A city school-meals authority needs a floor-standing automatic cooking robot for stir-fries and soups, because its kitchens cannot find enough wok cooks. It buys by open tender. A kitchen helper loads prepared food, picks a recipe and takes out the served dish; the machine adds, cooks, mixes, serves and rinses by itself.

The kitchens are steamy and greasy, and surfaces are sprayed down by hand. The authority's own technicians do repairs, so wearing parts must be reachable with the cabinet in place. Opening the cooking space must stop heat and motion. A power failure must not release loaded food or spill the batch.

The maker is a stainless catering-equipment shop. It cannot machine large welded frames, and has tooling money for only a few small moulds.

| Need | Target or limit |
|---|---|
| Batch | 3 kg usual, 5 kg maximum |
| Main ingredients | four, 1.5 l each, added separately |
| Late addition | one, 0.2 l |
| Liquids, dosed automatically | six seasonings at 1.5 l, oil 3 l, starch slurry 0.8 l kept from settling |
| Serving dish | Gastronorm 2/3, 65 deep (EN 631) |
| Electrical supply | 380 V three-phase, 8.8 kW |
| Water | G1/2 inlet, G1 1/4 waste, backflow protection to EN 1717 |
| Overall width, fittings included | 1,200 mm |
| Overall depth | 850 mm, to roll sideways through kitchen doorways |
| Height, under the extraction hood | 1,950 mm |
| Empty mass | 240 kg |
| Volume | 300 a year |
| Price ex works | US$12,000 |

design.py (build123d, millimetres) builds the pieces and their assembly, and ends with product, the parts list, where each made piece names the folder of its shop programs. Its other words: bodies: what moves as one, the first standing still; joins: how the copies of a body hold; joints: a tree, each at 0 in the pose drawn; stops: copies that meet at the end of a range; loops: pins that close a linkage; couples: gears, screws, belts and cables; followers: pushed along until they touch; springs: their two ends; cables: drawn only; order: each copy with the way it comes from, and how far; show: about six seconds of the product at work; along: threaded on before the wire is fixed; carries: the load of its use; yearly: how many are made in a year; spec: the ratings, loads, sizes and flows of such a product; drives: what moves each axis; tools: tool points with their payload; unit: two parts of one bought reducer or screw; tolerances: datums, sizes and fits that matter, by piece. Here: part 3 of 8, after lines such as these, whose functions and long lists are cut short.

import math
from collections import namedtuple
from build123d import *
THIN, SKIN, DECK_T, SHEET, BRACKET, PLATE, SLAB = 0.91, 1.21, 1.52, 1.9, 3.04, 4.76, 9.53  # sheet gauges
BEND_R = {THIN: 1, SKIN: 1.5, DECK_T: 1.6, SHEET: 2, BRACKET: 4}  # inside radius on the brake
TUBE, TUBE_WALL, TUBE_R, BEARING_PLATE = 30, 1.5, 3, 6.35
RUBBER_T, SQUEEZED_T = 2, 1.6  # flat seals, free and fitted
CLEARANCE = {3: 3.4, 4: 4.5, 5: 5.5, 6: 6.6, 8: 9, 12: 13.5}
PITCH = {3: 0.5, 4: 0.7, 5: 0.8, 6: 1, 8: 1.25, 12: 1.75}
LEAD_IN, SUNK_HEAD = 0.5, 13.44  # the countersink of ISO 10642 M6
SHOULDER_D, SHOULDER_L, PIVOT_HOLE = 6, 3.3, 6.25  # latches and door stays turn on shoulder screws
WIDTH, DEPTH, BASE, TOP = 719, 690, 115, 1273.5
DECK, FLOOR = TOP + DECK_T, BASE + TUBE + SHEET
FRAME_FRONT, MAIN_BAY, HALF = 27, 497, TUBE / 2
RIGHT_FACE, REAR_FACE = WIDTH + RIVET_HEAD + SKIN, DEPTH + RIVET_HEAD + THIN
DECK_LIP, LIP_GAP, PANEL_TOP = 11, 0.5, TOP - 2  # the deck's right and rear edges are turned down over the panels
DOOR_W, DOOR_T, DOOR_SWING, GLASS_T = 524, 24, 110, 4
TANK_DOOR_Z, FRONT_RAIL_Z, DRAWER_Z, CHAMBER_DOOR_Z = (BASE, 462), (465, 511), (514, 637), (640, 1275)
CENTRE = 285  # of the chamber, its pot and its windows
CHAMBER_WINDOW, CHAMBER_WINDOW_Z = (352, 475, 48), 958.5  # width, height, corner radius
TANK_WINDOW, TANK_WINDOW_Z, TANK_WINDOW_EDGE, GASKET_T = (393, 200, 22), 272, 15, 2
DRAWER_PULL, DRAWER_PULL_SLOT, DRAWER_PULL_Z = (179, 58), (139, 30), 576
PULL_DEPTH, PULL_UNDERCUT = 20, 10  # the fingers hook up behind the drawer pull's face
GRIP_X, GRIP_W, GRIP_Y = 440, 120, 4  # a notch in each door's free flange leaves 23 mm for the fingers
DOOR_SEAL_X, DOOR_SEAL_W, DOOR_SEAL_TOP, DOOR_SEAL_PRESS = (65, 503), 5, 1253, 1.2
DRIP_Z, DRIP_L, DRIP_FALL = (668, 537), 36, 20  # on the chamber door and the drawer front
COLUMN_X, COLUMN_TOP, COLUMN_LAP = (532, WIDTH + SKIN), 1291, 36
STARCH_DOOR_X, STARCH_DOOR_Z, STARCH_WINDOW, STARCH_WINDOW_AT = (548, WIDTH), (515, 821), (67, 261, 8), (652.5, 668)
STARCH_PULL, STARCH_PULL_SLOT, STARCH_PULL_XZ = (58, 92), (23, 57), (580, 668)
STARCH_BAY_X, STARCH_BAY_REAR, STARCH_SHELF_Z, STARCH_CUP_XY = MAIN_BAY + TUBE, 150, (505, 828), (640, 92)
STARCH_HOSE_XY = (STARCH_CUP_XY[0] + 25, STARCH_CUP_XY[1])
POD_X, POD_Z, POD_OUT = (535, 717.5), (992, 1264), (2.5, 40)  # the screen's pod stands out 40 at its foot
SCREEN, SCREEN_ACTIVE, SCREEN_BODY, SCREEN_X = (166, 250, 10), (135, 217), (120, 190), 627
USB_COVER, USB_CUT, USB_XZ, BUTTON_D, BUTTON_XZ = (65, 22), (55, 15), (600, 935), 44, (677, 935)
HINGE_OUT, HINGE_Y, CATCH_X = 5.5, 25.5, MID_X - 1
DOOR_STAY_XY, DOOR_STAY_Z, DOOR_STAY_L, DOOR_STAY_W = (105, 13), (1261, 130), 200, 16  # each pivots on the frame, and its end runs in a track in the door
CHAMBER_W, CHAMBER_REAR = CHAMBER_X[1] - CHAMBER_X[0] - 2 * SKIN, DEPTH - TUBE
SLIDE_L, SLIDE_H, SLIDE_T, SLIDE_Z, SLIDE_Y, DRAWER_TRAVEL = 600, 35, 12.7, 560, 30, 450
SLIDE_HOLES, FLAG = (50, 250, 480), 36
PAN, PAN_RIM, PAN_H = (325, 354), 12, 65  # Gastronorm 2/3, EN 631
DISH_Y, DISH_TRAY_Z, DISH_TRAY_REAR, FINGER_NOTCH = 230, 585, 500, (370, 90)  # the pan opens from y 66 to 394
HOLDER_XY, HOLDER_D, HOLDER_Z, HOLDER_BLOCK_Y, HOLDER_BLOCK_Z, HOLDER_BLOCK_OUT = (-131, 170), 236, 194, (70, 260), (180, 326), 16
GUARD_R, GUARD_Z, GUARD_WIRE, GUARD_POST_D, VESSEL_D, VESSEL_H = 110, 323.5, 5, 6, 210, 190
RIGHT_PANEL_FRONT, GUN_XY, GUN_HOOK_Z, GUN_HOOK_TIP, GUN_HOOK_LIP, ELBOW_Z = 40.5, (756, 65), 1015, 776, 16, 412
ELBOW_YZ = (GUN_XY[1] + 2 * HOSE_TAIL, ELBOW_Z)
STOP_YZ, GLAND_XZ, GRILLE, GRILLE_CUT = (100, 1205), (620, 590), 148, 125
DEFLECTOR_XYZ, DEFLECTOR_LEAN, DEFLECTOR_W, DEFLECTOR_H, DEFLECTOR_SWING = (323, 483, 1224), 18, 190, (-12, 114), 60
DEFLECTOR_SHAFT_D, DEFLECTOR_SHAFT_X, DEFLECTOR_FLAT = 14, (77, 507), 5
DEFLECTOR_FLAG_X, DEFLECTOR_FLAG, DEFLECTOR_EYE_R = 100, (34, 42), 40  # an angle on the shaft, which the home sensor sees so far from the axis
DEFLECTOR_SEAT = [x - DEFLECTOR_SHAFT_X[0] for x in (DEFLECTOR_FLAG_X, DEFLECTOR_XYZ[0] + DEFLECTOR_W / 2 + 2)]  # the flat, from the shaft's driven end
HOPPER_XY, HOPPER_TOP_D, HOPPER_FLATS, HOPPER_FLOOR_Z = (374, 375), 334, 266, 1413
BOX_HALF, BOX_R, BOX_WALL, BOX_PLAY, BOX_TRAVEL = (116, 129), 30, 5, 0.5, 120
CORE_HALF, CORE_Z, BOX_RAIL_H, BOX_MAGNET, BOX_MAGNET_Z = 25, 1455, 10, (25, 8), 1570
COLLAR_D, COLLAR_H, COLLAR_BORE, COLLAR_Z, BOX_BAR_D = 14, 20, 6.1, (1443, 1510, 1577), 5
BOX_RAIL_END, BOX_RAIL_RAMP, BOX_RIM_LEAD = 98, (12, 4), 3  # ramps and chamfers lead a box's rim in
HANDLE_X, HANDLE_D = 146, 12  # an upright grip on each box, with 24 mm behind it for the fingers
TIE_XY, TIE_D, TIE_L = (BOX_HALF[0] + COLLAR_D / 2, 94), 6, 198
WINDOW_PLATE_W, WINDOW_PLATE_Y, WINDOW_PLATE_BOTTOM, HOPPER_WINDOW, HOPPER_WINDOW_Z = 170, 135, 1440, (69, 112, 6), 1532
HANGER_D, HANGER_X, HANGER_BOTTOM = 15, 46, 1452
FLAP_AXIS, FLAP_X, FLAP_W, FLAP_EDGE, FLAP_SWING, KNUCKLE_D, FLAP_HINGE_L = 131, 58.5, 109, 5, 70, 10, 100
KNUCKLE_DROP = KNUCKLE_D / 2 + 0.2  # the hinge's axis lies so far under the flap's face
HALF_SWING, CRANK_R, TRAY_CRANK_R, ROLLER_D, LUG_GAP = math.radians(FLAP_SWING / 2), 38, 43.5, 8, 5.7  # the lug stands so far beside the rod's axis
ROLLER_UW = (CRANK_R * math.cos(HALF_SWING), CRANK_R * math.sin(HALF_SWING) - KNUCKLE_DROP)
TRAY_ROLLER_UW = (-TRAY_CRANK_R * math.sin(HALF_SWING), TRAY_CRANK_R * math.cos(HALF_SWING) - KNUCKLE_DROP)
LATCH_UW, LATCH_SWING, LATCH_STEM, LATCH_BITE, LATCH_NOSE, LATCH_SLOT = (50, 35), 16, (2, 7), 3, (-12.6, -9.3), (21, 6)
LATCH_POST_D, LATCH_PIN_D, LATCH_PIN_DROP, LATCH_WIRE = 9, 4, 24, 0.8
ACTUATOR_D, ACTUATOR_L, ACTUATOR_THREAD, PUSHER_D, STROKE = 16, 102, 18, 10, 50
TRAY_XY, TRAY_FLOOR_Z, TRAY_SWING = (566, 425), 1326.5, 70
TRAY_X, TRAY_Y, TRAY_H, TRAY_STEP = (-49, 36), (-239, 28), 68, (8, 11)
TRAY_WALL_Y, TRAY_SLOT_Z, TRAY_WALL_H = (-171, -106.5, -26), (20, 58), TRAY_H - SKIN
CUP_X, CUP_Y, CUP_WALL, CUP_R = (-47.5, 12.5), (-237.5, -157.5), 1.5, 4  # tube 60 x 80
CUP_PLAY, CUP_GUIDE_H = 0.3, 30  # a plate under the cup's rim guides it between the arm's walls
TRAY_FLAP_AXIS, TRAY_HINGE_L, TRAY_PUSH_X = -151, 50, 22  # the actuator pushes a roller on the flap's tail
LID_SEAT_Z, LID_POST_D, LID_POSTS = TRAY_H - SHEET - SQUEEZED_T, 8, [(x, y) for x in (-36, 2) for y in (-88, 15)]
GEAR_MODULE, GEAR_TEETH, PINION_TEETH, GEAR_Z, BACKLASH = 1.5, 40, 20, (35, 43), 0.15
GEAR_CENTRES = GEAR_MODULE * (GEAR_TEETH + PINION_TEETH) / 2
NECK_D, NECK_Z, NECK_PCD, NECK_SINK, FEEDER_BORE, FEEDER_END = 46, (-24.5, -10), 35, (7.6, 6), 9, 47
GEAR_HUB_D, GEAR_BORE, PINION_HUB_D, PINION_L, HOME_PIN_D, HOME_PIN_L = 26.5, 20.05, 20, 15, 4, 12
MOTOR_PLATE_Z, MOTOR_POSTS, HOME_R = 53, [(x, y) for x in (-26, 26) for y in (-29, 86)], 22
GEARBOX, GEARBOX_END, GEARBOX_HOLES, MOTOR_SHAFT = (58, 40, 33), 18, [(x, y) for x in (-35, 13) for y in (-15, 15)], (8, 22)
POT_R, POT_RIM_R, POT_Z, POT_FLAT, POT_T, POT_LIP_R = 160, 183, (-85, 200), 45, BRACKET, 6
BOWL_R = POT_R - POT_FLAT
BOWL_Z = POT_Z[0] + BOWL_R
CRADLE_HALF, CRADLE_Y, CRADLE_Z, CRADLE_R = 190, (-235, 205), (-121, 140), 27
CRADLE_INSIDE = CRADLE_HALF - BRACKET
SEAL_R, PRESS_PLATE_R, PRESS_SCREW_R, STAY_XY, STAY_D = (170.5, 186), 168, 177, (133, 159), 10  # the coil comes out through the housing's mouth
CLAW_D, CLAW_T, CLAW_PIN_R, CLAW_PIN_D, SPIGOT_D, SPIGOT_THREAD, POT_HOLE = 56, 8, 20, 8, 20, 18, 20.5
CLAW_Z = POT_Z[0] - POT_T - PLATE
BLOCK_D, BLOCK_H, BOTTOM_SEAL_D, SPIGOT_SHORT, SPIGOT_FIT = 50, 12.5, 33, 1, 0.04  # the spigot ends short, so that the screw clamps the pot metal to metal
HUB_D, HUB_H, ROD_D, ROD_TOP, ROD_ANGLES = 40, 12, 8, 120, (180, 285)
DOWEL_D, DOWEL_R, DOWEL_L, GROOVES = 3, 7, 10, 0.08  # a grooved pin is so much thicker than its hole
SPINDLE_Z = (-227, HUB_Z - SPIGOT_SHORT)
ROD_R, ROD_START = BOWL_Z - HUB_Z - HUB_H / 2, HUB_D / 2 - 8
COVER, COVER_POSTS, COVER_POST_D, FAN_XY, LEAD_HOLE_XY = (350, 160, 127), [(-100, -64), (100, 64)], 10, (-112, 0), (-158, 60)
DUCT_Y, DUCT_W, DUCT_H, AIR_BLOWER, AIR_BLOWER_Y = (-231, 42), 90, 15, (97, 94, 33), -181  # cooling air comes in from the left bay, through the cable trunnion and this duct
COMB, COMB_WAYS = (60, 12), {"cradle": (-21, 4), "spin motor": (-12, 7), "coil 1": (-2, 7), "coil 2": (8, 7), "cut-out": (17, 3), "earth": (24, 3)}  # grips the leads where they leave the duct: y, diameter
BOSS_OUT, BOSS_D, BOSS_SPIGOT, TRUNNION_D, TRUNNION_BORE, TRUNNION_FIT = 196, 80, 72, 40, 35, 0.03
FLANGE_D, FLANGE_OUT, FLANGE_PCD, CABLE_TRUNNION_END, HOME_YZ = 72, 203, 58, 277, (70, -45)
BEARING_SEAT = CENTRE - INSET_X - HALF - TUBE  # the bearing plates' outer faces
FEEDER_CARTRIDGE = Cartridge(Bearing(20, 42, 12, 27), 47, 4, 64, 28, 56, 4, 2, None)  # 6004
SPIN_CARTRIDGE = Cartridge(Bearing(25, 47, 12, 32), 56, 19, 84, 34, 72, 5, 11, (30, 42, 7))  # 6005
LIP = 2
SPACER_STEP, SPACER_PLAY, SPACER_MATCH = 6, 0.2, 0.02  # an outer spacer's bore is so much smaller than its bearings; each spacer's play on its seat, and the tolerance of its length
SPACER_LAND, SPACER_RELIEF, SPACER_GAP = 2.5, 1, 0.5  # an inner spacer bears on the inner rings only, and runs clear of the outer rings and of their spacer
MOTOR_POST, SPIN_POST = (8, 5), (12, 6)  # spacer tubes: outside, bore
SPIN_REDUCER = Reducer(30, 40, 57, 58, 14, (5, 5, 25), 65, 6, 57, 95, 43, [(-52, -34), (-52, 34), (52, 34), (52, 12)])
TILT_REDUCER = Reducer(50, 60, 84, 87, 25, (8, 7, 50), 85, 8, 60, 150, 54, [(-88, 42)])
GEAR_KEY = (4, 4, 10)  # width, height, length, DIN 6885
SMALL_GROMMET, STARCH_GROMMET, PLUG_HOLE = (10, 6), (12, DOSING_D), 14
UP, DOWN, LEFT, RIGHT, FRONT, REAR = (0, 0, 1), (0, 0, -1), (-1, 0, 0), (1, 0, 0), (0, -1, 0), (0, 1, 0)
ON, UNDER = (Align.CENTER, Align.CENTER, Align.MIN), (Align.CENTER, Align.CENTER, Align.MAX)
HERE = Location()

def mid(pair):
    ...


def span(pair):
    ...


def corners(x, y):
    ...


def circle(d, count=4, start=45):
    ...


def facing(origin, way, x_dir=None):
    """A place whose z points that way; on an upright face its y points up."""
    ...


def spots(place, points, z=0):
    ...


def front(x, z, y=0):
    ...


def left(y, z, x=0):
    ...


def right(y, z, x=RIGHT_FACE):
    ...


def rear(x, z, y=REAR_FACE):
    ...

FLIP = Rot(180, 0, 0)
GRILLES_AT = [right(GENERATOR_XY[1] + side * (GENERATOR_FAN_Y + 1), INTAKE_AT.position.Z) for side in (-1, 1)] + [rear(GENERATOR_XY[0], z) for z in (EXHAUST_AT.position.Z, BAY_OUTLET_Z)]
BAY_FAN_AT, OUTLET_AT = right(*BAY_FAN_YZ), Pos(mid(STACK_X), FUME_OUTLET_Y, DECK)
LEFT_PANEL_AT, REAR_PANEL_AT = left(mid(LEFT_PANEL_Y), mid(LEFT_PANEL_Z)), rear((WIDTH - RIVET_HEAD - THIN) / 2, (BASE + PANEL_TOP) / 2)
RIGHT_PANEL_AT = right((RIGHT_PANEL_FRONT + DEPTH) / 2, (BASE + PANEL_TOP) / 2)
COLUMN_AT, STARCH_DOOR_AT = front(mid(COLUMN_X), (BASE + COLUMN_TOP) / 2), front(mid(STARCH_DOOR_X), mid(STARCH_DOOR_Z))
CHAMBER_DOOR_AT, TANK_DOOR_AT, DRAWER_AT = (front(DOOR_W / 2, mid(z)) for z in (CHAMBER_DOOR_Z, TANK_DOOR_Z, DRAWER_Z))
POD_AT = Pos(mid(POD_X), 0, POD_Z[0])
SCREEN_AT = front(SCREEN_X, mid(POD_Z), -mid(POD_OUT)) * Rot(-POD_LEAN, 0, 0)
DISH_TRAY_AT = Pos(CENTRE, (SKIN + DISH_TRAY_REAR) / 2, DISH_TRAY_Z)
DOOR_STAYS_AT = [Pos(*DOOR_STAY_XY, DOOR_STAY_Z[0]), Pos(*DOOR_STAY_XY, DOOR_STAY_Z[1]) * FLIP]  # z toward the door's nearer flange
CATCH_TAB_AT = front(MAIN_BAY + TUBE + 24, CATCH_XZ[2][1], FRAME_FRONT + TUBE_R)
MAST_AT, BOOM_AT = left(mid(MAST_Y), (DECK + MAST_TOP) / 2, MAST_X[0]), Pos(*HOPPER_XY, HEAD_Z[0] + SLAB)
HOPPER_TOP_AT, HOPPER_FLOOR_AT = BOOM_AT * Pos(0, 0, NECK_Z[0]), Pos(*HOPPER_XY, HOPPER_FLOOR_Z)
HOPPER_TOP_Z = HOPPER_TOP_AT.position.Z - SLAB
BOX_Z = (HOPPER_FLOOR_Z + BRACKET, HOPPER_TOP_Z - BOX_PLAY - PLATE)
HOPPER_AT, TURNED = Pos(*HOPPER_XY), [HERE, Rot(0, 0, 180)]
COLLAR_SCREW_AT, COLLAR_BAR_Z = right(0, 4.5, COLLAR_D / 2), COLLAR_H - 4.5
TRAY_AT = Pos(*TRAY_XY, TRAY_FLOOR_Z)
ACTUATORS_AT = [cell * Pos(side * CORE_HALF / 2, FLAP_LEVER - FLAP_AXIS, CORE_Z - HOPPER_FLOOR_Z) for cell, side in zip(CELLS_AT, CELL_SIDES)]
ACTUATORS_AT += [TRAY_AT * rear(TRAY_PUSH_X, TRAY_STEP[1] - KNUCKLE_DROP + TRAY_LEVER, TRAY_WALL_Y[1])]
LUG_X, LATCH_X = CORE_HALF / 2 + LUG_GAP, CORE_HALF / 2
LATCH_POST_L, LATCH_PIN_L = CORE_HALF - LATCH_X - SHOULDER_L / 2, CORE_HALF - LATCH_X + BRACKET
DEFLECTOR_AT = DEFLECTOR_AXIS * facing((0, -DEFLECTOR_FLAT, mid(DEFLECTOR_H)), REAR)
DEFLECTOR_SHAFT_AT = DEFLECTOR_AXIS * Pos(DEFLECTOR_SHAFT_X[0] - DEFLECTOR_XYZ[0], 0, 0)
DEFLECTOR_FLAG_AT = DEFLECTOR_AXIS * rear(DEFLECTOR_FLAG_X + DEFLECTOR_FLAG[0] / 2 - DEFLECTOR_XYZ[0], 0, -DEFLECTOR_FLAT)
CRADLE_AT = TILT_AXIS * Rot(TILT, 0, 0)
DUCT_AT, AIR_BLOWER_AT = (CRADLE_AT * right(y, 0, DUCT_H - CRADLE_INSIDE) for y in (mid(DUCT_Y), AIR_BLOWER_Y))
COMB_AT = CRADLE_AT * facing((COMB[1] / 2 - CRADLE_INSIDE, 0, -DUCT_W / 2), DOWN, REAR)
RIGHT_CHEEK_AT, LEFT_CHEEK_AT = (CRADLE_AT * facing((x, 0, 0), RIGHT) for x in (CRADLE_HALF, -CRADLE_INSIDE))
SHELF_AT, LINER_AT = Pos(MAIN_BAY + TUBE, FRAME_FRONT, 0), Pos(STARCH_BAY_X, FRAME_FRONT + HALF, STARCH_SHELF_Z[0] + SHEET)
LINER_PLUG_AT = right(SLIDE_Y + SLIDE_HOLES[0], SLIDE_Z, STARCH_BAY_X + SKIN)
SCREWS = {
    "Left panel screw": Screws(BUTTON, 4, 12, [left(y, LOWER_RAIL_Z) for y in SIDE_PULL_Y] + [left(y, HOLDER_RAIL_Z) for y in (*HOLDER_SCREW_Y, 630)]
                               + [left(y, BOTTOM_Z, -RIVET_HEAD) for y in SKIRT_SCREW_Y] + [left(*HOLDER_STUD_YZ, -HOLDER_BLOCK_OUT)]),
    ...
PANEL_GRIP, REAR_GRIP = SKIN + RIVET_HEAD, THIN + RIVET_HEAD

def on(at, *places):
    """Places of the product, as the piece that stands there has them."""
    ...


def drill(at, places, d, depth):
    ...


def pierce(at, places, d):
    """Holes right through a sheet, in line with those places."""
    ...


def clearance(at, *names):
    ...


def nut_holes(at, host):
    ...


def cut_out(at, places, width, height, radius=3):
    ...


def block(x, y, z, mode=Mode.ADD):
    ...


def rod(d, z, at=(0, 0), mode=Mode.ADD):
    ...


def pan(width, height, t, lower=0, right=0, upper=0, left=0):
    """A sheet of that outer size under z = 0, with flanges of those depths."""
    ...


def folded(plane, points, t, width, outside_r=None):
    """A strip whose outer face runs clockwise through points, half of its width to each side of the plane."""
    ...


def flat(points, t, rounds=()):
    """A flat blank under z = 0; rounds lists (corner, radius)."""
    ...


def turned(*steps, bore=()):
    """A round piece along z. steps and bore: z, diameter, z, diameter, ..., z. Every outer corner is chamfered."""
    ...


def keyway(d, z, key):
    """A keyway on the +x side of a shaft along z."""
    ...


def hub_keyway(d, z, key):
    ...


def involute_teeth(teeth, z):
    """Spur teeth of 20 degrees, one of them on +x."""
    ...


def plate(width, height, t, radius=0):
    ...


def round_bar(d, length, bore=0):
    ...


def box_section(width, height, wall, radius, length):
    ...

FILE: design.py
def make_guard_post():
    return round_bar(GUARD_POST_D, GUARD_Z - GUARD_WIRE / 2 - HOLDER_Z - SLAB)


def make_guard_ring():
    with BuildPart() as ring:
        Torus(GUARD_R, GUARD_WIRE / 2)
    return ring.part


def make_right_panel():
    with BuildPart() as panel:
        pan(DEPTH - RIGHT_PANEL_FRONT, PANEL_TOP - BASE, SKIN)
        cut_out(RIGHT_PANEL_AT, [*GRILLES_AT[:2], BAY_FAN_AT], GRILLE_CUT, GRILLE_CUT, 1)
        pierce(RIGHT_PANEL_AT, [right(*ELBOW_YZ)], 16.5)
        pierce(RIGHT_PANEL_AT, [right(*STOP_YZ)], 22.3)
        clearance(RIGHT_PANEL_AT, "Right panel screw")
    return panel.part


def make_gun_hook():
    with BuildPart() as hook:  # a fork whose tips are turned up in front of the gun's collar
        pan(GUN_HOOK_TIP - RIGHT_FACE, 44, BRACKET, left=30, right=GUN_HOOK_LIP)
        with BuildSketch():
            with Locations((GUN_XY[0] - (RIGHT_FACE + GUN_HOOK_TIP) / 2 + 20, 0)):
                SlotCenterToCenter(40, 25)
        extrude(amount=-GUN_HOOK_LIP, mode=Mode.SUBTRACT)
    return hook.part


def make_rear_panel():
    with BuildPart() as panel:
        pan(WIDTH + REAR_GRIP, PANEL_TOP - BASE, THIN, right=20)
        cut_out(REAR_PANEL_AT, GRILLES_AT[2:], GRILLE_CUT, GRILLE_CUT, 1)
        pierce(REAR_PANEL_AT, [rear(*GLAND_XZ)], 25.5)
        clearance(REAR_PANEL_AT, "Rear panel screw")
    return panel.part


# ---- Control column
def make_column_front():
    with BuildPart() as column:
        pan(span(COLUMN_X), COLUMN_TOP - BASE, SKIN, FRAME_FRONT, COLUMN_LAP, FRAME_FRONT, FRAME_FRONT)
        with on(COLUMN_AT, front(STARCH_DOOR_X[0] - 1.5, mid(STARCH_DOOR_Z))):
            Box(span(COLUMN_X), span(STARCH_DOOR_Z) + 3, 3 * COLUMN_LAP, align=(Align.MIN, Align.CENTER, Align.CENTER), mode=Mode.SUBTRACT)
        cut_out(COLUMN_AT, [front(SCREEN_X, mid(POD_Z))], 140, 240, 6)
        cut_out(COLUMN_AT, [front(*USB_XZ)], USB_CUT[0] + 0.2, USB_CUT[1] + 0.2, 0.5)
        pierce(COLUMN_AT, [front(*BUTTON_XZ)], 22.3)
    return column.part


def make_column_strip():
    return plate(span(COLUMN_X) - 2 * (SKIN + BEND_R[SKIN]), COLUMN_TOP - SKIN - DECK, SKIN)  # closes the column's step above the deck


def make_pod():
    with BuildPart() as pod:
        folded(Plane.YZ, [(0, 0), (-POD_OUT[1], 0), (-POD_OUT[0], span(POD_Z))], SKIN, span(POD_X) - 2 * SKIN)
        cut_out(POD_AT, [SCREEN_AT], SCREEN_BODY[0] + 1, SCREEN_BODY[1] + 1)
        clearance(POD_AT, "Screen screw")
    return pod.part


def make_pod_cheek():
    with BuildPart() as cheek:
        flat([(-POD_OUT[1], 0), (0, 0), (0, span(POD_Z)), (-POD_OUT[0], span(POD_Z))], SKIN, [(0, BEND_R[SKIN] + SKIN)])
    return cheek.part


def starch_shelf():
    width, depth, post = WIDTH - MAIN_BAY - TUBE, STARCH_BAY_REAR - FRAME_FRONT, TUBE
    flat([(0, 0), (width - post, 0), (width - post, post), (width - 0.5, post), (width - 0.5, depth), (0, depth)], SHEET)


def make_lower_shelf():
    with BuildPart() as shelf:
        starch_shelf()
        clearance(SHELF_AT * Pos(0, 0, STARCH_SHELF_Z[0] + SHEET), "Stirrer base screw")
        rod(10, (-SHEET, 0), (STARCH_CUP_XY[0] - MAIN_BAY - TUBE, STARCH_CUP_XY[1] - FRAME_FRONT), Mode.SUBTRACT)
    return shelf.part


def make_upper_shelf():
    with BuildPart() as shelf:
        starch_shelf()
        rod(STARCH_GROMMET[0], (-SHEET, 0), (STARCH_HOSE_XY[0] - MAIN_BAY - TUBE, STARCH_HOSE_XY[1] - FRAME_FRONT), Mode.SUBTRACT)
    return shelf.part


def make_starch_liner():
    height, depth = span(STARCH_SHELF_Z) - SHEET, STARCH_BAY_REAR - FRAME_FRONT - HALF - 2
    with BuildPart() as liner:
        folded(Plane.XY.offset(height / 2), [(0, 0), (0, depth), (WIDTH - STARCH_BAY_X - 1, depth)], SKIN, height)
        drill(LINER_AT, [LINER_PLUG_AT], PLUG_HOLE, SKIN)  # for the driver of the slide's first screw
    return liner.part


def make_catch_tab():
    with BuildPart() as tab:
        pan(48, 24, BRACKET)
        nut_holes(CATCH_TAB_AT, "Catch tab")
    return tab.part


# ---- Doors and drawer
def finger_grip(at, z):
    cut_out(at, [facing((GRIP_X, GRIP_Y + DOOR_T, z), DOWN)], GRIP_W, 2 * DOOR_T, 6)


def make_drip_strip():
    """Leads what runs down a door's inside back over the sill."""
    x0, x1, neck = DOOR_SEAL_X[0] + DOOR_SEAL_W - CENTRE, DOOR_SEAL_X[1] - DOOR_SEAL_W - CENTRE, CHAMBER_W / 2 - 3
    with BuildPart() as strip:
        flat([(x0, 0), (x1, 0), (x1, DOOR_T), (neck, DOOR_T), (neck, DRIP_L), (-neck, DRIP_L), (-neck, DOOR_T), (x0, DOOR_T)], THIN)
    return strip.part


def seal_strip(x, z):
    """A length of hollow silicone profile, from a door's inside to the frame's face."""
    with BuildPart() as strip:
        block(x, z, (0, FRAME_FRONT - SKIN + DOOR_SEAL_PRESS))
    return strip.part


def make_door_seal():
    with BuildPart() as seal:
        add(seal_strip((-DOOR_SEAL_X[1], -DOOR_SEAL_X[0]), (CHAMBER_DOOR_Z[0] + 3, DOOR_SEAL_TOP)))
        block((DOOR_SEAL_W - DOOR_SEAL_X[1], -DOOR_SEAL_W - DOOR_SEAL_X[0]), (0, DOOR_SEAL_TOP - DOOR_SEAL_W), (0, FRAME_FRONT), Mode.SUBTRACT)
    return seal.part


def make_drawer_seal():
    return seal_strip((-DOOR_SEAL_W, 0), (DRAWER_Z[0] + 3, DRAWER_Z[1] - 3))


def make_chamber_door():
    with BuildPart() as door:
        pan(DOOR_W, span(CHAMBER_DOOR_Z), SKIN, *[DOOR_T] * 4)
        cut_out(CHAMBER_DOOR_AT, [front(CENTRE, CHAMBER_WINDOW_Z)], *CHAMBER_WINDOW)
        finger_grip(CHAMBER_DOOR_AT, CHAMBER_DOOR_Z[1])
        pierce(CHAMBER_DOOR_AT, DOOR_STAYS_AT[:1], 11)  # for the stay's screw
    return door.part


def make_tank_door():
    with BuildPart() as door:
        pan(DOOR_W, span(TANK_DOOR_Z), SKIN, *[DOOR_T] * 4)
        cut_out(TANK_DOOR_AT, [front(CENTRE, TANK_WINDOW_Z)], *TANK_WINDOW)
        finger_grip(TANK_DOOR_AT, TANK_DOOR_Z[0])
        pierce(TANK_DOOR_AT, DOOR_STAYS_AT[1:], 11)  # for the stay's screw
    return door.part


def stay_end(swing):
    """How far along its track the stay's end stands when the door is so far open."""
    axis = Vector(-HINGE_OUT, HINGE_Y)
    pivot = axis + (Vector(*DOOR_STAY_XY) - axis).rotate(Axis.Z, swing) - Vector(*DOOR_STAY_XY)
    return pivot.X + math.sqrt(DOOR_STAY_L ** 2 - pivot.Y ** 2)


def make_door_track():
    slot, half = (stay_end(DOOR_SWING) - SHOULDER_D / 2, DOOR_STAY_L + SHOULDER_D), DOOR_STAY_XY[1] - SKIN
    with BuildPart() as track:  # the slot's near end stops the door, 69 mm of lever from its hinges
        block((slot[0] - 7, slot[1] + 7), (-half, half), (-BRACKET, 0))
        with BuildSketch():
            with Locations((mid(slot), 0)):
                SlotOverall(span(slot), PIVOT_HOLE)
        extrude(amount=-BRACKET, mode=Mode.SUBTRACT)
    return track.part


def make_door_stay():
    with BuildPart() as arm:
        with BuildSketch():
            with Locations((DOOR_STAY_L / 2, 0)):
                SlotCenterToCenter(DOOR_STAY_L, DOOR_STAY_W)
            Circle(PIVOT_HOLE / 2, mode=Mode.SUBTRACT)
            with Locations((DOOR_STAY_L, 0)):
                Circle(2.5, mode=Mode.SUBTRACT)  # M5
        extrude(amount=BRACKET)
    return arm.part


def make_door_stay_bracket():
    reach = FRAME_FRONT - DOOR_STAY_XY[1]
    with BuildPart() as bracket:
        flat([(-9, -8), (9, -8), (9, 0), (12, reach), (-12, reach), (-9, 0)], BRACKET, [(0, 5), (1, 5)])
        rod(5, (-BRACKET, 0), mode=Mode.SUBTRACT)  # M5
    return bracket.part


def make_window_gasket():
    width, height, radius = TANK_WINDOW
    with BuildPart() as gasket:
        with BuildSketch():
            RectangleRounded(width + 20, height + 20, radius + 10)
            RectangleRounded(width - 2 * TANK_WINDOW_EDGE, height - 2 * TANK_WINDOW_EDGE, radius - 12, mode=Mode.SUBTRACT)
        extrude(amount=-GASKET_T)
    return gasket.part


def make_starch_door():
    with BuildPart() as door:
        pan(span(STARCH_DOOR_X), span(STARCH_DOOR_Z), SKIN, DOOR_T, DOOR_T, DOOR_T, 12)
        cut_out(STARCH_DOOR_AT, [front(*STARCH_WINDOW_AT)], *STARCH_WINDOW)
        cut_out(STARCH_DOOR_AT, [front(STARCH_PULL_XZ[0] + 8, STARCH_PULL_XZ[1])], *[s + 2.4 for s in STARCH_PULL_SLOT], 4.2)
    return door.part


def make_strike():
    return round_bar(16, SKIN)  # magnetic steel under each catch


def make_front_rail():
    with BuildPart() as rail:
        pan(DOOR_W, span(FRONT_RAIL_Z), SKIN, *[FRAME_FRONT] * 4)
    return rail.part


def make_drawer_front():
    with BuildPart() as drawer:
        pan(DOOR_W, span(DRAWER_Z), SKIN, *[DOOR_T] * 4)
        cut_out(DRAWER_AT, [front(CENTRE, DRAWER_PULL_Z + PULL_UNDERCUT / 2)], DRAWER_PULL_SLOT[0] + 2.4, DRAWER_PULL_SLOT[1] + PULL_UNDERCUT + 2.4, 16)
    return drawer.part


def make_drawer_flag():
    return plate(FLAG, FLAG, BRACKET)  # carries the tag of the drawer's safety switch


def make_dish_tray():
    with BuildPart() as tray:
        pan(CHAMBER_W - 2 * SLIDE_T, DISH_TRAY_REAR - SKIN, DECK_T, right=45, upper=45, left=45)
        cut_out(DISH_TRAY_AT, [Pos(CENTRE, 0, DISH_TRAY_Z)], 170, 52, 5)  # round the pull; spills run off here onto the drip strip
        cut_out(DISH_TRAY_AT, [Pos(CENTRE, DISH_Y, DISH_TRAY_Z)], *[s - 2 * PAN_RIM + 2 for s in PAN], 25)
        cut_out(DISH_TRAY_AT, [Pos(CENTRE, DISH_Y, DISH_TRAY_Z)], *FINGER_NOTCH, 15)  # the fingers get under the pan's rim
        clearance(DISH_TRAY_AT, "Slide screw")
    return tray.part


# ---- Bearing cartridges
def cartridge(c):
    """A flanged sleeve, bored from its back, with a lip at its nose for the seal or the bearing to stop on."""
    nose = (c.seal[0] + 5, LIP - c.nose, c.seal[1]) if c.seal else (c.bearing.outside - 6,)
    with BuildPart() as sleeve:
        turned(-c.nose, c.nose_d, 0, c.body_d, c.height, bore=(-c.nose, *nose, c.seat - c.nose, c.bearing.outside, c.height))
        for place in circle(c.pcd, start=0):
            rod(CLEARANCE[c.screw], (0, c.height), place, Mode.SUBTRACT)
    return sleeve.part


def bearing_places(c):
    return Pos(0, 0, c.seat - c.nose), Pos(0, 0, c.height - c.bearing.width)


def spacer_place(c):
    return Pos(0, 0, c.seat - c.nose + c.bearing.width)


def spacer_length(c):
    return c.height + c.nose - c.seat - 2 * c.bearing.width


def bearing_spacer(c):
    with BuildPart() as spacer:
        length = spacer_length(c)
        turned(0, c.bearing.outside - SPACER_PLAY, length, bore=(0, c.bearing.outside - SPACER_STEP, length))
    return spacer.part


def inner_spacer(c):
    """Backs the first inner ring on the second while the spindle is pressed in; until then the outer spacer keeps it in line."""
    length, land_d, rim_d = spacer_length(c), c.bearing.bore + 2 * SPACER_LAND, c.bearing.outside - SPACER_STEP - 2 * SPACER_GAP
    with BuildPart() as spacer:
        turned(0, land_d, SPACER_RELIEF, rim_d, length - SPACER_RELIEF, land_d, length, bore=(0, c.bearing.bore + SPACER_PLAY, length))
    return spacer.part


def retainer(c):
    with BuildPart() as ring:
        with BuildSketch():
            Circle(c.body_d / 2 + 2)
            Circle(c.bearing.outside / 2 - 3, mode=Mode.SUBTRACT)
            with PolarLocations(c.pcd / 2, 4):
                Circle(CLEARANCE[c.screw] / 2, mode=Mode.SUBTRACT)
        extrude(amount=BRACKET)
    return ring.part


def make_feeder_cartridge():
    return cartridge(FEEDER_CARTRIDGE)


def make_feeder_spacer():
    return bearing_spacer(FEEDER_CARTRIDGE)


def make_feeder_inner_spacer():
    return inner_spacer(FEEDER_CARTRIDGE)


def make_feeder_retainer():
    return retainer(FEEDER_CARTRIDGE)


def make_spin_cartridge():
    return cartridge(SPIN_CARTRIDGE)


def make_spin_spacer():
    return bearing_spacer(SPIN_CARTRIDGE)


def make_spin_inner_spacer():
    return inner_spacer(SPIN_CARTRIDGE)


def make_spin_retainer():
    return retainer(SPIN_CARTRIDGE)


GEAR_KEY_Z = 36


def make_feeder_spindle():
    c = FEEDER_CARTRIDGE
    d, groove = c.bearing.bore, (GEAR_Z[1], GEAR_Z[1] + 1.3)
    with BuildPart() as spindle:
        turned(NECK_Z[0], NECK_D, NECK_Z[1], d + 5, LIP - c.nose, d, groove[0], d - 1, groove[1], d, FEEDER_END, bore=(NECK_Z[0], FEEDER_BORE, FEEDER_END))
        with Locations(*spots(HERE, circle(NECK_PCD), NECK_Z[1])):
            CounterBoreHole(CLEARANCE[4] / 2, NECK_SINK[0] / 2, NECK_SINK[1], span(NECK_Z))
        keyway(d, GEAR_KEY_Z, GEAR_KEY)
    return spindle.part


def make_feeder_gear():
    c = FEEDER_CARTRIDGE
    with BuildPart() as gear:
        involute_teeth(GEAR_TEETH, GEAR_Z)
        rod(GEAR_HUB_D, (c.height, GEAR_Z[0]))
        rod(GEAR_BORE, (c.height, GEAR_Z[1]), mode=Mode.SUBTRACT)
        hub_keyway(c.bearing.bore, (c.height, GEAR_Z[1]), GEAR_KEY)
        rod(HOME_PIN_D, GEAR_Z, (0, -HOME_R), Mode.SUBTRACT)  # for the steel pin that the home sensor sees
    return gear.part


def make_pinion():
    with BuildPart() as pinion:
        involute_teeth(PINION_TEETH, (0, span(GEAR_Z)))
        rod(PINION_HUB_D, (span(GEAR_Z), PINION_L))
        rod(MOTOR_SHAFT[0], (0, PINION_L), mode=Mode.SUBTRACT)
        drill(HERE, [facing((PINION_HUB_D / 2, 0, 11.5), RIGHT)], 4, 8)
    return pinion.part


def make_motor_plate():
    with BuildPart() as mount:
        with BuildSketch():
            with Locations((0, 29)):
                RectangleRounded(66, 129, 5)
            Circle(SMALL_GROMMET[0] / 2, mode=Mode.SUBTRACT)
            with Locations((0, GEAR_CENTRES)):
                Circle(7.5, mode=Mode.SUBTRACT)
            with Locations((0, -HOME_R)):
                Circle(4, mode=Mode.SUBTRACT)  # M8 x 1
        extrude(amount=BRACKET)
        clearance(BOOM_AT * Pos(0, 0, MOTOR_PLATE_Z), "Motor plate screw", "Feeder motor screw")
    return mount.part


def make_motor_post():
    return round_bar(MOTOR_POST[0], MOTOR_PLATE_Z, MOTOR_POST[1])


# ---- Hopper
def make_hopper_top_blank():
    with BuildPart() as blank:
        with BuildSketch():
            Circle(HOPPER_TOP_D / 2)
            Rectangle(HOPPER_FLATS, HOPPER_TOP_D + 2, mode=Mode.INTERSECT)
            Circle(6, mode=Mode.SUBTRACT)
        extrude(amount=-SLAB)
    return blank.part


def make_hopper_top():
    with BuildPart() as top:
        add(make_hopper_top_blank())
        drill(HERE, spots(HERE, circle(NECK_PCD)), 4, SLAB)
        with on(HOPPER_TOP_AT, *SCREWS["Hanger screw"].places):
            CounterSinkHole(CLEARANCE[6] / 2, SUNK_HEAD / 2, SLAB, 90)
    return top.part


def make_window_plate():
    height = HOPPER_TOP_Z - WINDOW_PLATE_BOTTOM
    with BuildPart() as face:
        flat([(-WINDOW_PLATE_W / 2, -height), (WINDOW_PLATE_W / 2, -height), (WINDOW_PLATE_W / 2, 0), (-WINDOW_PLATE_W / 2, 0)], SHEET, [(0, 4), (1, 4)])
        cut_out(HERE, [Pos(0, HOPPER_WINDOW_Z - HOPPER_TOP_Z)], *HOPPER_WINDOW)
    return face.part


def end_thread(place, d, depth):
    drill(HERE, [place], d, depth)
    drill(HERE, [place], round(d - PITCH[d], 1), depth + 3 * PITCH[d])


def make_hanger():
    length = HOPPER_TOP_Z - HANGER_BOTTOM
    with BuildPart() as hanger:
        rod(HANGER_D, (0, length))
        end_thread(Pos(0, 0, length), 6, 13)
    return hanger.part


def make_hopper_core():
    with BuildPart() as floor:
        Box(2 * CORE_HALF, 2 * WINDOW_PLATE_Y, BRACKET, align=ON)
        pierce(HOPPER_AT * Pos(0, 0, CORE_Z), ACTUATORS_AT[:4], ACTUATOR_THREAD)  # M18 x 1
    return floor.part


CORE_WALL_Z = (CORE_Z + BRACKET, HOPPER_TOP_Z)


def make_core_wall():
    return plate(2 * WINDOW_PLATE_Y, span(CORE_WALL_Z), THIN)


def make_core_end():
    return plate(2 * (CORE_HALF - THIN), span(CORE_WALL_Z), THIN)

def make_box_rail():
    with BuildPart() as rail:  # a box's rim slides on two of these
        flat([(CORE_HALF, -BOX_RAIL_H), (BOX_RAIL_END, -BOX_RAIL_H), (BOX_RAIL_END, -BOX_RAIL_RAMP[1]), (BOX_RAIL_END - BOX_RAIL_RAMP[0], 0), (CORE_HALF, 0)], PLATE, [(1, 3)])
    return rail.part


def handle_tongue():
    """The part of a box's rim or floor that carries its handle."""
    with BuildSketch(mode=Mode.PRIVATE) as tongue:
        with Locations(((BOX_HALF[0] + HANDLE_X) / 2, 0)):
            SlotCenterToCenter(HANDLE_X - BOX_HALF[0], HANDLE_D + 6)
        with Locations((HANDLE_X, 0)):
            Circle(CLEARANCE[5] / 2, mode=Mode.SUBTRACT)
    return tongue.sketch


def make_box_handle():
    return tapped_post(HANDLE_D, span(BOX_Z))


def box_cells():
    """The room between a box's walls."""
    x, y = (s - BOX_WALL for s in BOX_HALF)
    with BuildSketch(mode=Mode.PRIVATE) as cells:
        RectangleRounded(2 * x, 2 * y, BOX_R - BOX_WALL)
        split(bisect_by=Plane.YZ.offset(CORE_HALF + THIN))
    return cells.sketch


def make_box_rim():
    x, y = BOX_HALF[0] + BOX_WALL, WINDOW_PLATE_Y - BOX_PLAY
    with BuildPart() as rim:
        with BuildSketch() as frame:
            RectangleRounded(2 * x, 2 * y, BOX_R + BOX_WALL)
            with Locations(*corners(*TIE_XY)):
                Circle(COLLAR_D / 2 + 1)
                Circle(TIE_D / 2, mode=Mode.SUBTRACT)  # M6
            split(bisect_by=Plane.YZ.offset(CORE_HALF))
            add(handle_tongue())
            add(box_cells(), mode=Mode.SUBTRACT)
            with Locations((CORE_HALF, 0)):
                Rectangle(BOX_WALL, 2 * y, align=(Align.MIN, Align.CENTER))
        extrude(frame.sketch, amount=PLATE)
        chamfer(rim.edges().filter_by(Axis.Z).group_by(Axis.X)[0], BOX_RIM_LEAD)
    return rim.part


def make_box_side():
    x, y = BOX_HALF
    with BuildPart() as wall:
        folded(Plane.XY.offset(span(BOX_Z) / 2), [(BOX_PLAY, y), (x, y), (x, -y), (BOX_PLAY, -y)], BOX_WALL, span(BOX_Z), BOX_R)
        block((0, CORE_HALF), (-y, y), (CORE_Z - 1 - BOX_Z[0], span(BOX_Z)), Mode.SUBTRACT)  # round the core
    return wall.part


def make_long_divider():
    return plate(2 * (BOX_HALF[1] - BOX_WALL), span(BOX_Z), THIN)  # the box's back; magnetic steel, which the core's magnet holds


def make_short_divider():
    return plate(BOX_HALF[0] - BOX_WALL - CORE_HALF - THIN, span(BOX_Z), THIN)


def make_corner_collar():
    with BuildPart() as collar:
        turned(0, COLLAR_D, COLLAR_H / 2 - 1.5, COLLAR_D - 3, COLLAR_H / 2 + 1.5, COLLAR_D, COLLAR_H, bore=(0, COLLAR_BORE, COLLAR_H))
        drill(HERE, [COLLAR_SCREW_AT], 3, 6)
        pierce(HERE, [front(0, COLLAR_BAR_Z)], BOX_BAR_D + 0.1)
    return collar.part


def make_box_bar():
    return round_bar(BOX_BAR_D, 2 * TIE_XY[1] - TIE_D - 0.2)


def make_hopper_floor():
    """A frame under one box's walls; it has no ledge, so that each flap is its cell's whole floor."""
    y = BOX_HALF[1] - BOX_WALL
    with BuildPart() as floor:
        with BuildSketch() as frame:
            RectangleRounded(2 * TIE_XY[0] + 18, 2 * (FLAP_AXIS + KNUCKLE_D), BOX_R)
            with Locations(*corners(*TIE_XY)):
                Circle(CLEARANCE[TIE_D] / 2, mode=Mode.SUBTRACT)
            split(bisect_by=Plane.YZ.offset(BOX_PLAY))
            Rectangle(2 * (CORE_HALF - BRACKET), 2 * y, mode=Mode.SUBTRACT)
            add(handle_tongue())
            add(box_cells(), mode=Mode.SUBTRACT)
            with Locations((CORE_HALF, 0)):
                Rectangle(BOX_HALF[0] - CORE_HALF, 4, align=(Align.MIN, Align.CENTER))
        extrude(frame.sketch, amount=BRACKET)
    return floor.part


def flap(x, length):
    with BuildPart() as leaf:
        flat([(x[0], FLAP_EDGE), (x[1], FLAP_EDGE), (x[1], length), (x[0], length)], SHEET, [(i, 3) for i in range(4)])
    return leaf.part


def make_hopper_flap():
    edge = LATCH_UW[0] + LATCH_STEM[0] - 1
    with BuildPart() as leaf:  # turned over for the cells of the other hand
        add(flap((-FLAP_W / 2, FLAP_W / 2), FLAP_AXIS - 0.5))
        cut_out(HERE, [Pos(LATCH_X - FLAP_X, edge + LATCH_SLOT[0] / 2)], LATCH_SLOT[1], LATCH_SLOT[0], 0.5)
    return leaf.part


def make_flap_lug():
    u, w = ROLLER_UW
    with BuildPart() as lug:
        flat([(14, 0), (u + 6, 0), (u + 6, w + 6), (u - 6, w + 6)], BRACKET, [(2, 4), (3, 4)])
        rod(4, (-BRACKET, 0), ROLLER_UW, Mode.SUBTRACT)  # M4
    return lug.part


def make_flap_latch():
    """About its pivot: the nose under the actuator's rod, the stem, and the toe under the flap, whose slope lets a flap snap shut."""
    (nose_u, nose_w), (inner, outer) = LATCH_NOSE, LATCH_STEM
    toe_u, toe_w = inner - 1 - LATCH_BITE, -LATCH_UW[1] - SHEET - 0.2
    with BuildPart() as latch:
        flat([(outer, 5.5), (-5.5, 5.5), (-5.5, -6), (-8, nose_w + 0.5), LATCH_NOSE, (nose_u, nose_w - 2.5), (inner, -18), (inner, toe_w), (toe_u, toe_w), (toe_u, toe_w - 1), (inner + 1, toe_w - 7), (outer, toe_w - 7)],
             BRACKET, [(0, 5), (1, 5), (4, 0.8)])
        rod(PIVOT_HOLE, (-BRACKET, 0), mode=Mode.SUBTRACT)
    return latch.part


def make_latch_post():
    return round_bar(LATCH_POST_D, LATCH_POST_L, 5)  # M5


def make_latch_pin():
    return round_bar(LATCH_PIN_D, LATCH_PIN_L)  # stops the latch, and holds its spring


def make_tray_flap():
    return flap((mid(CUP_X) - TRAY_PUSH_X - LUG_GAP - BRACKET - 0.3, span(CUP_X) / 2), TRAY_FLAP_AXIS - CUP_Y[0] - 0.5)


# ---- Secondary tray
ARM_FLOOR_Z, ARM_INSIDE_X, ARM_INSIDE_Y = TRAY_STEP[1] - BRACKET, (TRAY_X[0] + SKIN, TRAY_X[1] - SKIN), (TRAY_WALL_Y[1], TRAY_Y[1] - SKIN)
CUP_RIM_Y = (TRAY_Y[0] + SKIN + CUP_PLAY, TRAY_WALL_Y[1] - CUP_PLAY)


def make_tray_hub():
    height = TRAY_FLOOR_Z + ARM_FLOOR_Z - (TOP - PLATE - NECK_Z[0])
    with BuildPart() as hub:
        turned(0, NECK_D, height, bore=(0, 12, height))
        for x, y in circle(NECK_PCD):
            end_thread(Pos(x, y, 0) * FLIP, 4, 10)
    return hub.part


def make_tray_floor():
    with BuildPart() as floor:
        block(ARM_INSIDE_X, ARM_INSIDE_Y, (0, BRACKET))
        rod(SMALL_GROMMET[0], (0, BRACKET), mode=Mode.SUBTRACT)
    return floor.part


def tray_cover(t):
    with BuildPart() as cover:
        block(TRAY_X, (TRAY_WALL_Y[1], TRAY_Y[1]), (0, t))
        drill(HERE, spots(HERE, LID_POSTS, t), CLEARANCE[4], t)
    return cover.part


def make_tray_lid():
    return tray_cover(SHEET)


def make_tray_gasket():
    return tray_cover(RUBBER_T)


def make_lid_post():
    length = LID_SEAT_Z - TRAY_STEP[1]
    with BuildPart() as post:
        rod(LID_POST_D, (0, length))
        end_thread(Pos(0, 0, length), 4, 9)
    return post.part


def tray_side(bottom):
    """A side wall of the arm, lowered under the lid and its gasket."""
    y0, y1 = TRAY_Y[0] + SKIN, TRAY_Y[1] - SKIN
    flat([(y0, bottom), (y1, bottom), (y1, LID_SEAT_Z), (TRAY_WALL_Y[1], LID_SEAT_Z), (TRAY_WALL_Y[1], TRAY_WALL_H), (y0, TRAY_WALL_H)], SKIN)


def make_tray_left_wall():
    with BuildPart() as wall:
        tray_side(0)
        for y, t in zip(TRAY_WALL_Y, (SKIN, BRACKET, SKIN)):  # a drain slot beside the cup, and two for the partitions' tabs
            block((y - 0.1, y + t + 0.1), (TRAY_SLOT_Z[0] - 0.1, TRAY_SLOT_Z[1] + 0.1), (-SKIN, 0), Mode.SUBTRACT)
        rod(7, (-SKIN, 0), (TRAY_FLAP_AXIS, TRAY_STEP[1] - KNUCKLE_DROP), Mode.SUBTRACT)  # the flap's hinge pin is oiled through it
    return wall.part


def make_tray_right_wall():
    with BuildPart() as wall:
        tray_side(ARM_FLOOR_Z)
    return wall.part


def tray_end(height):
    with BuildPart() as end:
        flat([(TRAY_X[0], 0), (TRAY_STEP[0], 0), (TRAY_STEP[0], ARM_FLOOR_Z), (TRAY_X[1], ARM_FLOOR_Z), (TRAY_X[1], height), (TRAY_X[0], height)], SKIN)
    return end.part


def make_tray_end():
    return tray_end(TRAY_H)


def make_tray_rear_end():
    return tray_end(LID_SEAT_Z)


def tray_wall(t, x1):
    """A wall across the arm, with a tab in the left wall."""
    x0, (z0, z1) = ARM_INSIDE_X[0], TRAY_SLOT_Z
    flat([(x0, TRAY_STEP[1]), (x1, TRAY_STEP[1]), (x1, LID_SEAT_Z), (x0, LID_SEAT_Z), (x0, z1), (TRAY_X[0], z1), (TRAY_X[0], z0), (x0, z0)], t)


def make_cup_wall():
    with BuildPart() as wall:
        tray_wall(BRACKET, ARM_INSIDE_X[1])
        pierce(TRAY_AT * front(0, 0, TRAY_WALL_Y[1]), ACTUATORS_AT[4:], ACTUATOR_THREAD)  # M18 x 1
    return wall.part


def make_tray_partition():
    with BuildPart() as wall:  # it stops short of the actuator, which is laid in from above
        tray_wall(SKIN, TRAY_PUSH_X - ACTUATOR_D)
    return wall.part


def make_tray_cup():
    with BuildPart() as cup:
        box_section(span(CUP_X), span(CUP_Y), CUP_WALL, CUP_R, TRAY_WALL_H - TRAY_STEP[1])
    return cup.part


def make_cup_rim():
    """Lies on the arm's side walls, between its end and its lid; the cup is lifted out by the finger hole."""
    with BuildPart() as rim:
        block(TRAY_X, CUP_RIM_Y, (0, SKIN))
        cut_out(HERE, [Pos(mid(CUP_X), mid(CUP_Y))], span(CUP_X) - 2 * CUP_WALL, span(CUP_Y) - 2 * CUP_WALL, CUP_R - CUP_WALL)
        rod(22, (0, SKIN), (mid(CUP_X), mid((CUP_Y[1], TRAY_WALL_Y[1]))), Mode.SUBTRACT)
    return rim.part


def make_cup_guide():
    return plate(span(CUP_RIM_Y), CUP_GUIDE_H, SKIN)


def make_flap_tail():
    u, w = TRAY_ROLLER_UW
    with BuildPart() as tail:
        flat([(FLAP_EDGE + 3, 0), (FLAP_EDGE + 21, 0), (u + 4, w + 6), (u - 6, w + 6), (u - 6, w - 4)], BRACKET, [(2, 4), (3, 4), (4, 4)])
        rod(4, (-BRACKET, 0), TRAY_ROLLER_UW, Mode.SUBTRACT)  # M4
    return tail.part


# ---- Deflector
def make_deflector():
    with BuildPart() as blade:
        pan(DEFLECTOR_W, span(DEFLECTOR_H), DECK_T, right=14, left=14)
        clearance(DEFLECTOR_AT, "Deflector screw")
    return blade.part


def make_deflector_flag():
    with BuildPart() as flag:
        pan(DEFLECTOR_FLAG[0], DEFLECTOR_SHAFT_D, DECK_T, right=DEFLECTOR_FLAG[1])
        clearance(DEFLECTOR_FLAG_AT, "Deflector screw")
    return flag.part


def make_deflector_shaft():
    r = DEFLECTOR_SHAFT_D / 2
    with BuildPart() as shaft:
        with BuildSketch(Plane.YZ):
            Circle(r)
        extrude(amount=span(DEFLECTOR_SHAFT_X))
        block(DEFLECTOR_SEAT, (-r, -DEFLECTOR_FLAT), (-r, r), Mode.SUBTRACT)
        drill(HERE, [left(0, 0)], MOTOR_SHAFT[0], 21)
        drill(DEFLECTOR_SHAFT_AT, SCREWS["Deflector screw"].places, 4, 20)
        drill(DEFLECTOR_SHAFT_AT, SCREWS["Deflector grub screw"].places, 4, 8)
    return shaft.part


# ---- Pot
def make_pot():
    lip = POT_LIP_R + POT_T
    with BuildPart() as pot:
        with BuildSketch(Plane.XZ):
            with BuildLine():
                for t in (0, POT_T):  # the inside, then the outside
                    Line((POT_HOLE / 2, POT_Z[0] - t), (POT_FLAT, POT_Z[0] - t))
                    CenterArc((POT_FLAT, BOWL_Z), BOWL_R + t, -90, 90)
                    Line((POT_R + t, BOWL_Z), (POT_R + t, POT_Z[1] - lip))
                    CenterArc((POT_R + lip, POT_Z[1] - lip), lip - t, 90, 90)
                    Line((POT_R + lip, POT_Z[1] - t), (POT_RIM_R, POT_Z[1] - t))
                Line((POT_HOLE / 2, POT_Z[0]), (POT_HOLE / 2, POT_Z[0] - POT_T))
                Line((POT_RIM_R, POT_Z[1]), (POT_RIM_R, POT_Z[1] - POT_T))
            make_face()
        revolve(axis=Axis.Z)
    return pot.part


def make_pot_base():
    with BuildPart() as base:
        with BuildSketch():
            Circle(38)
            Circle(SPIGOT_D / 2, mode=Mode.SUBTRACT)  # reamed true to the pot's rim after welding
            with PolarLocations(CLAW_PIN_R + 1, 2):
                SlotOverall(11, 8.2, mode=Mode.SUBTRACT)  # the claw's pins drive here
        extrude(amount=PLATE)
    return base.part


SPIN_KEY_Z = SPINDLE_Z[0] + 25


def make_pot_spindle():
    c = SPIN_CARTRIDGE
    d, seat = c.bearing.bore, (CRADLE_Z[0] - c.height, CRADLE_Z[0] + c.nose - c.seat)
    with BuildPart() as spindle:
        turned(SPINDLE_Z[0], SPIN_REDUCER.bore - 0.02, seat[0] - 5, d, seat[0] - 1.3, d - 1.1, seat[0], d, seat[1], c.seal[0], CLAW_Z - CLAW_T, CLAW_D, CLAW_Z, SPIGOT_D - SPIGOT_FIT, SPINDLE_Z[1])
        end_thread(Pos(0, 0, SPINDLE_Z[1]), 8, SPIGOT_THREAD)
        for place in circle(2 * CLAW_PIN_R, 2, 0):
            rod(CLAW_PIN_D, (CLAW_Z - CLAW_T, CLAW_Z), place, Mode.SUBTRACT)
        drill(HERE, [Pos(DOWEL_R, 0, SPINDLE_Z[1])], DOWEL_D, 6.5)
        keyway(SPIN_REDUCER.bore, SPIN_KEY_Z, SPIN_REDUCER.key)
    return spindle.part


def make_bottom_seal():
    return round_bar(BOTTOM_SEAL_D, RUBBER_T, SPIGOT_D - 0.5)  # lies in the block's recess, tight on the spindle, and carries no load; a grade for 300 C, renewed with the pot


def make_pressing_block():
    with BuildPart() as press:
        turned(0, BLOCK_D, 5, HUB_D, BLOCK_H, bore=(0, BOTTOM_SEAL_D + 4, SQUEEZED_T, SPIGOT_D, BLOCK_H))
    return press.part


def make_stirrer_hub():
    with BuildPart() as hub:
        turned(0, HUB_D, HUB_H, bore=(0, CLEARANCE[8], HUB_H))
        drill(HERE, [Rot(0, 0, a) * right(0, HUB_H / 2, HUB_D / 2) for a in ROD_ANGLES], ROD_D + 0.1, 11)
        drill(HERE, [Pos(DOWEL_R, 0, 0) * FLIP], DOWEL_D + 0.2, 6)
    return hub.part


def make_stirring_rod():
    with BuildPart() as stirrer:
        with BuildLine(Plane.XZ):
            Line((ROD_START, BOWL_Z - ROD_R), (POT_FLAT, BOWL_Z - ROD_R))
            CenterArc((POT_FLAT, BOWL_Z), ROD_R, -90, 90)
            Line((POT_FLAT + ROD_R, BOWL_Z), (POT_FLAT + ROD_R, ROD_TOP))
        with BuildSketch(Plane.YZ.offset(ROD_START)):
            with Locations((0, BOWL_Z - ROD_R)):
                Circle(ROD_D / 2)
        sweep()
    return stirrer.part


def make_stirring_blade():
    return plate(24, ROD_TOP - BOWL_Z, SHEET, 4)


# ---- Pot housing
def make_cradle_wrap():
    with BuildPart() as wrap:
        folded(Plane.YZ, [(CRADLE_Y[0], CRADLE_Z[0]), (CRADLE_Y[0], CRADLE_Z[1]), (CRADLE_Y[1], CRADLE_Z[1]), (CRADLE_Y[1], CRADLE_Z[0])], SHEET, 2 * CRADLE_INSIDE, CRADLE_R)
        rod(2 * SEAL_R[0], (CRADLE_Z[1] - SHEET, CRADLE_Z[1]), mode=Mode.SUBTRACT)
        nut_holes(CRADLE_AT, "Cradle wrap")
        clearance(CRADLE_AT, "Stay screw")
    return wrap.part


def make_cradle_cheek():
    with BuildPart() as cheek:
        flat([(CRADLE_Y[0], CRADLE_Z[0]), (CRADLE_Y[1], CRADLE_Z[0]), (CRADLE_Y[1], CRADLE_Z[1]), (CRADLE_Y[0], CRADLE_Z[1])], BRACKET, [(2, CRADLE_R), (3, CRADLE_R)])
        rod(BOSS_SPIGOT + 0.2, (-BRACKET, 0), mode=Mode.SUBTRACT)
        clearance(RIGHT_CHEEK_AT, "Cheek screw")
    return cheek.part


def make_home_flag():
    return plate(18, 18, BRACKET, 3)


def make_trunnion_boss():
    with BuildPart() as hub:
        turned(CRADLE_INSIDE, BOSS_SPIGOT, CRADLE_HALF, BOSS_D, BOSS_OUT, bore=(CRADLE_INSIDE, TRUNNION_D, BOSS_OUT))
        drill(HERE, spots(HERE, circle(FLANGE_PCD, 6, 0), BOSS_OUT), 6, BOSS_OUT - CRADLE_INSIDE)
    return hub.part


TILT_KEY_Z, TILT_WHEEL_Z = 325, BEARING_SEAT + TILT_REDUCER.stand + PLATE
TILT_CLIP_Z = TILT_WHEEL_Z + TILT_REDUCER.width


def trunnion(*outer_steps, bore=()):
    """The pilot in the boss, the flange with its screw holes, and the seat of seal and bearing."""
    d = TRUNNION_D - TRUNNION_FIT
    turned(CRADLE_INSIDE, d, BOSS_OUT, FLANGE_D, FLANGE_OUT, d, *outer_steps, bore=bore)
    drill(HERE, spots(HERE, circle(FLANGE_PCD, 6, 0), FLANGE_OUT), CLEARANCE[6], FLANGE_OUT - BOSS_OUT)


def make_drive_trunnion():
    d = TILT_REDUCER.bore - 0.02
    with BuildPart() as shaft:
        trunnion(TILT_WHEEL_Z - 2, d, TILT_CLIP_Z, TILT_REDUCER.bore - 1.1, TILT_CLIP_Z + 1.3, d, TILT_CLIP_Z + 5)
        keyway(TILT_REDUCER.bore, TILT_KEY_Z, TILT_REDUCER.key)
    return shaft.part


def make_cable_trunnion():
    with BuildPart() as shaft:
        trunnion(CABLE_TRUNNION_END, bore=(CRADLE_INSIDE, TRUNNION_BORE, CABLE_TRUNNION_END))
    return shaft.part


def make_air_duct():
    """Leads the cooling air from the trunnion to its blower, and keeps the leads off the pot."""
    with BuildPart() as duct:
        pan(span(DUCT_Y), DUCT_W, SKIN, *[DUCT_H] * 4)
        pierce(DUCT_AT, [AIR_BLOWER_AT], 64)
        with on(DUCT_AT, COMB_AT):
            Box(COMB[0], COMB[1], 4 * SKIN, mode=Mode.SUBTRACT)
        nut_holes(DUCT_AT, "Air duct")
    return duct.part


def tapped_post(d, length):
    with BuildPart() as post:
        rod(d, (0, length))
        end_thread(FLIP, 5, 13)
        end_thread(Pos(0, 0, length), 5, 13)
    return post.part


def make_stay():
    return tapped_post(STAY_D, span(CRADLE_Z) - SHEET - BRACKET)


def make_cover_post():
    return tapped_post(COVER_POST_D, COVER[2] - SKIN)
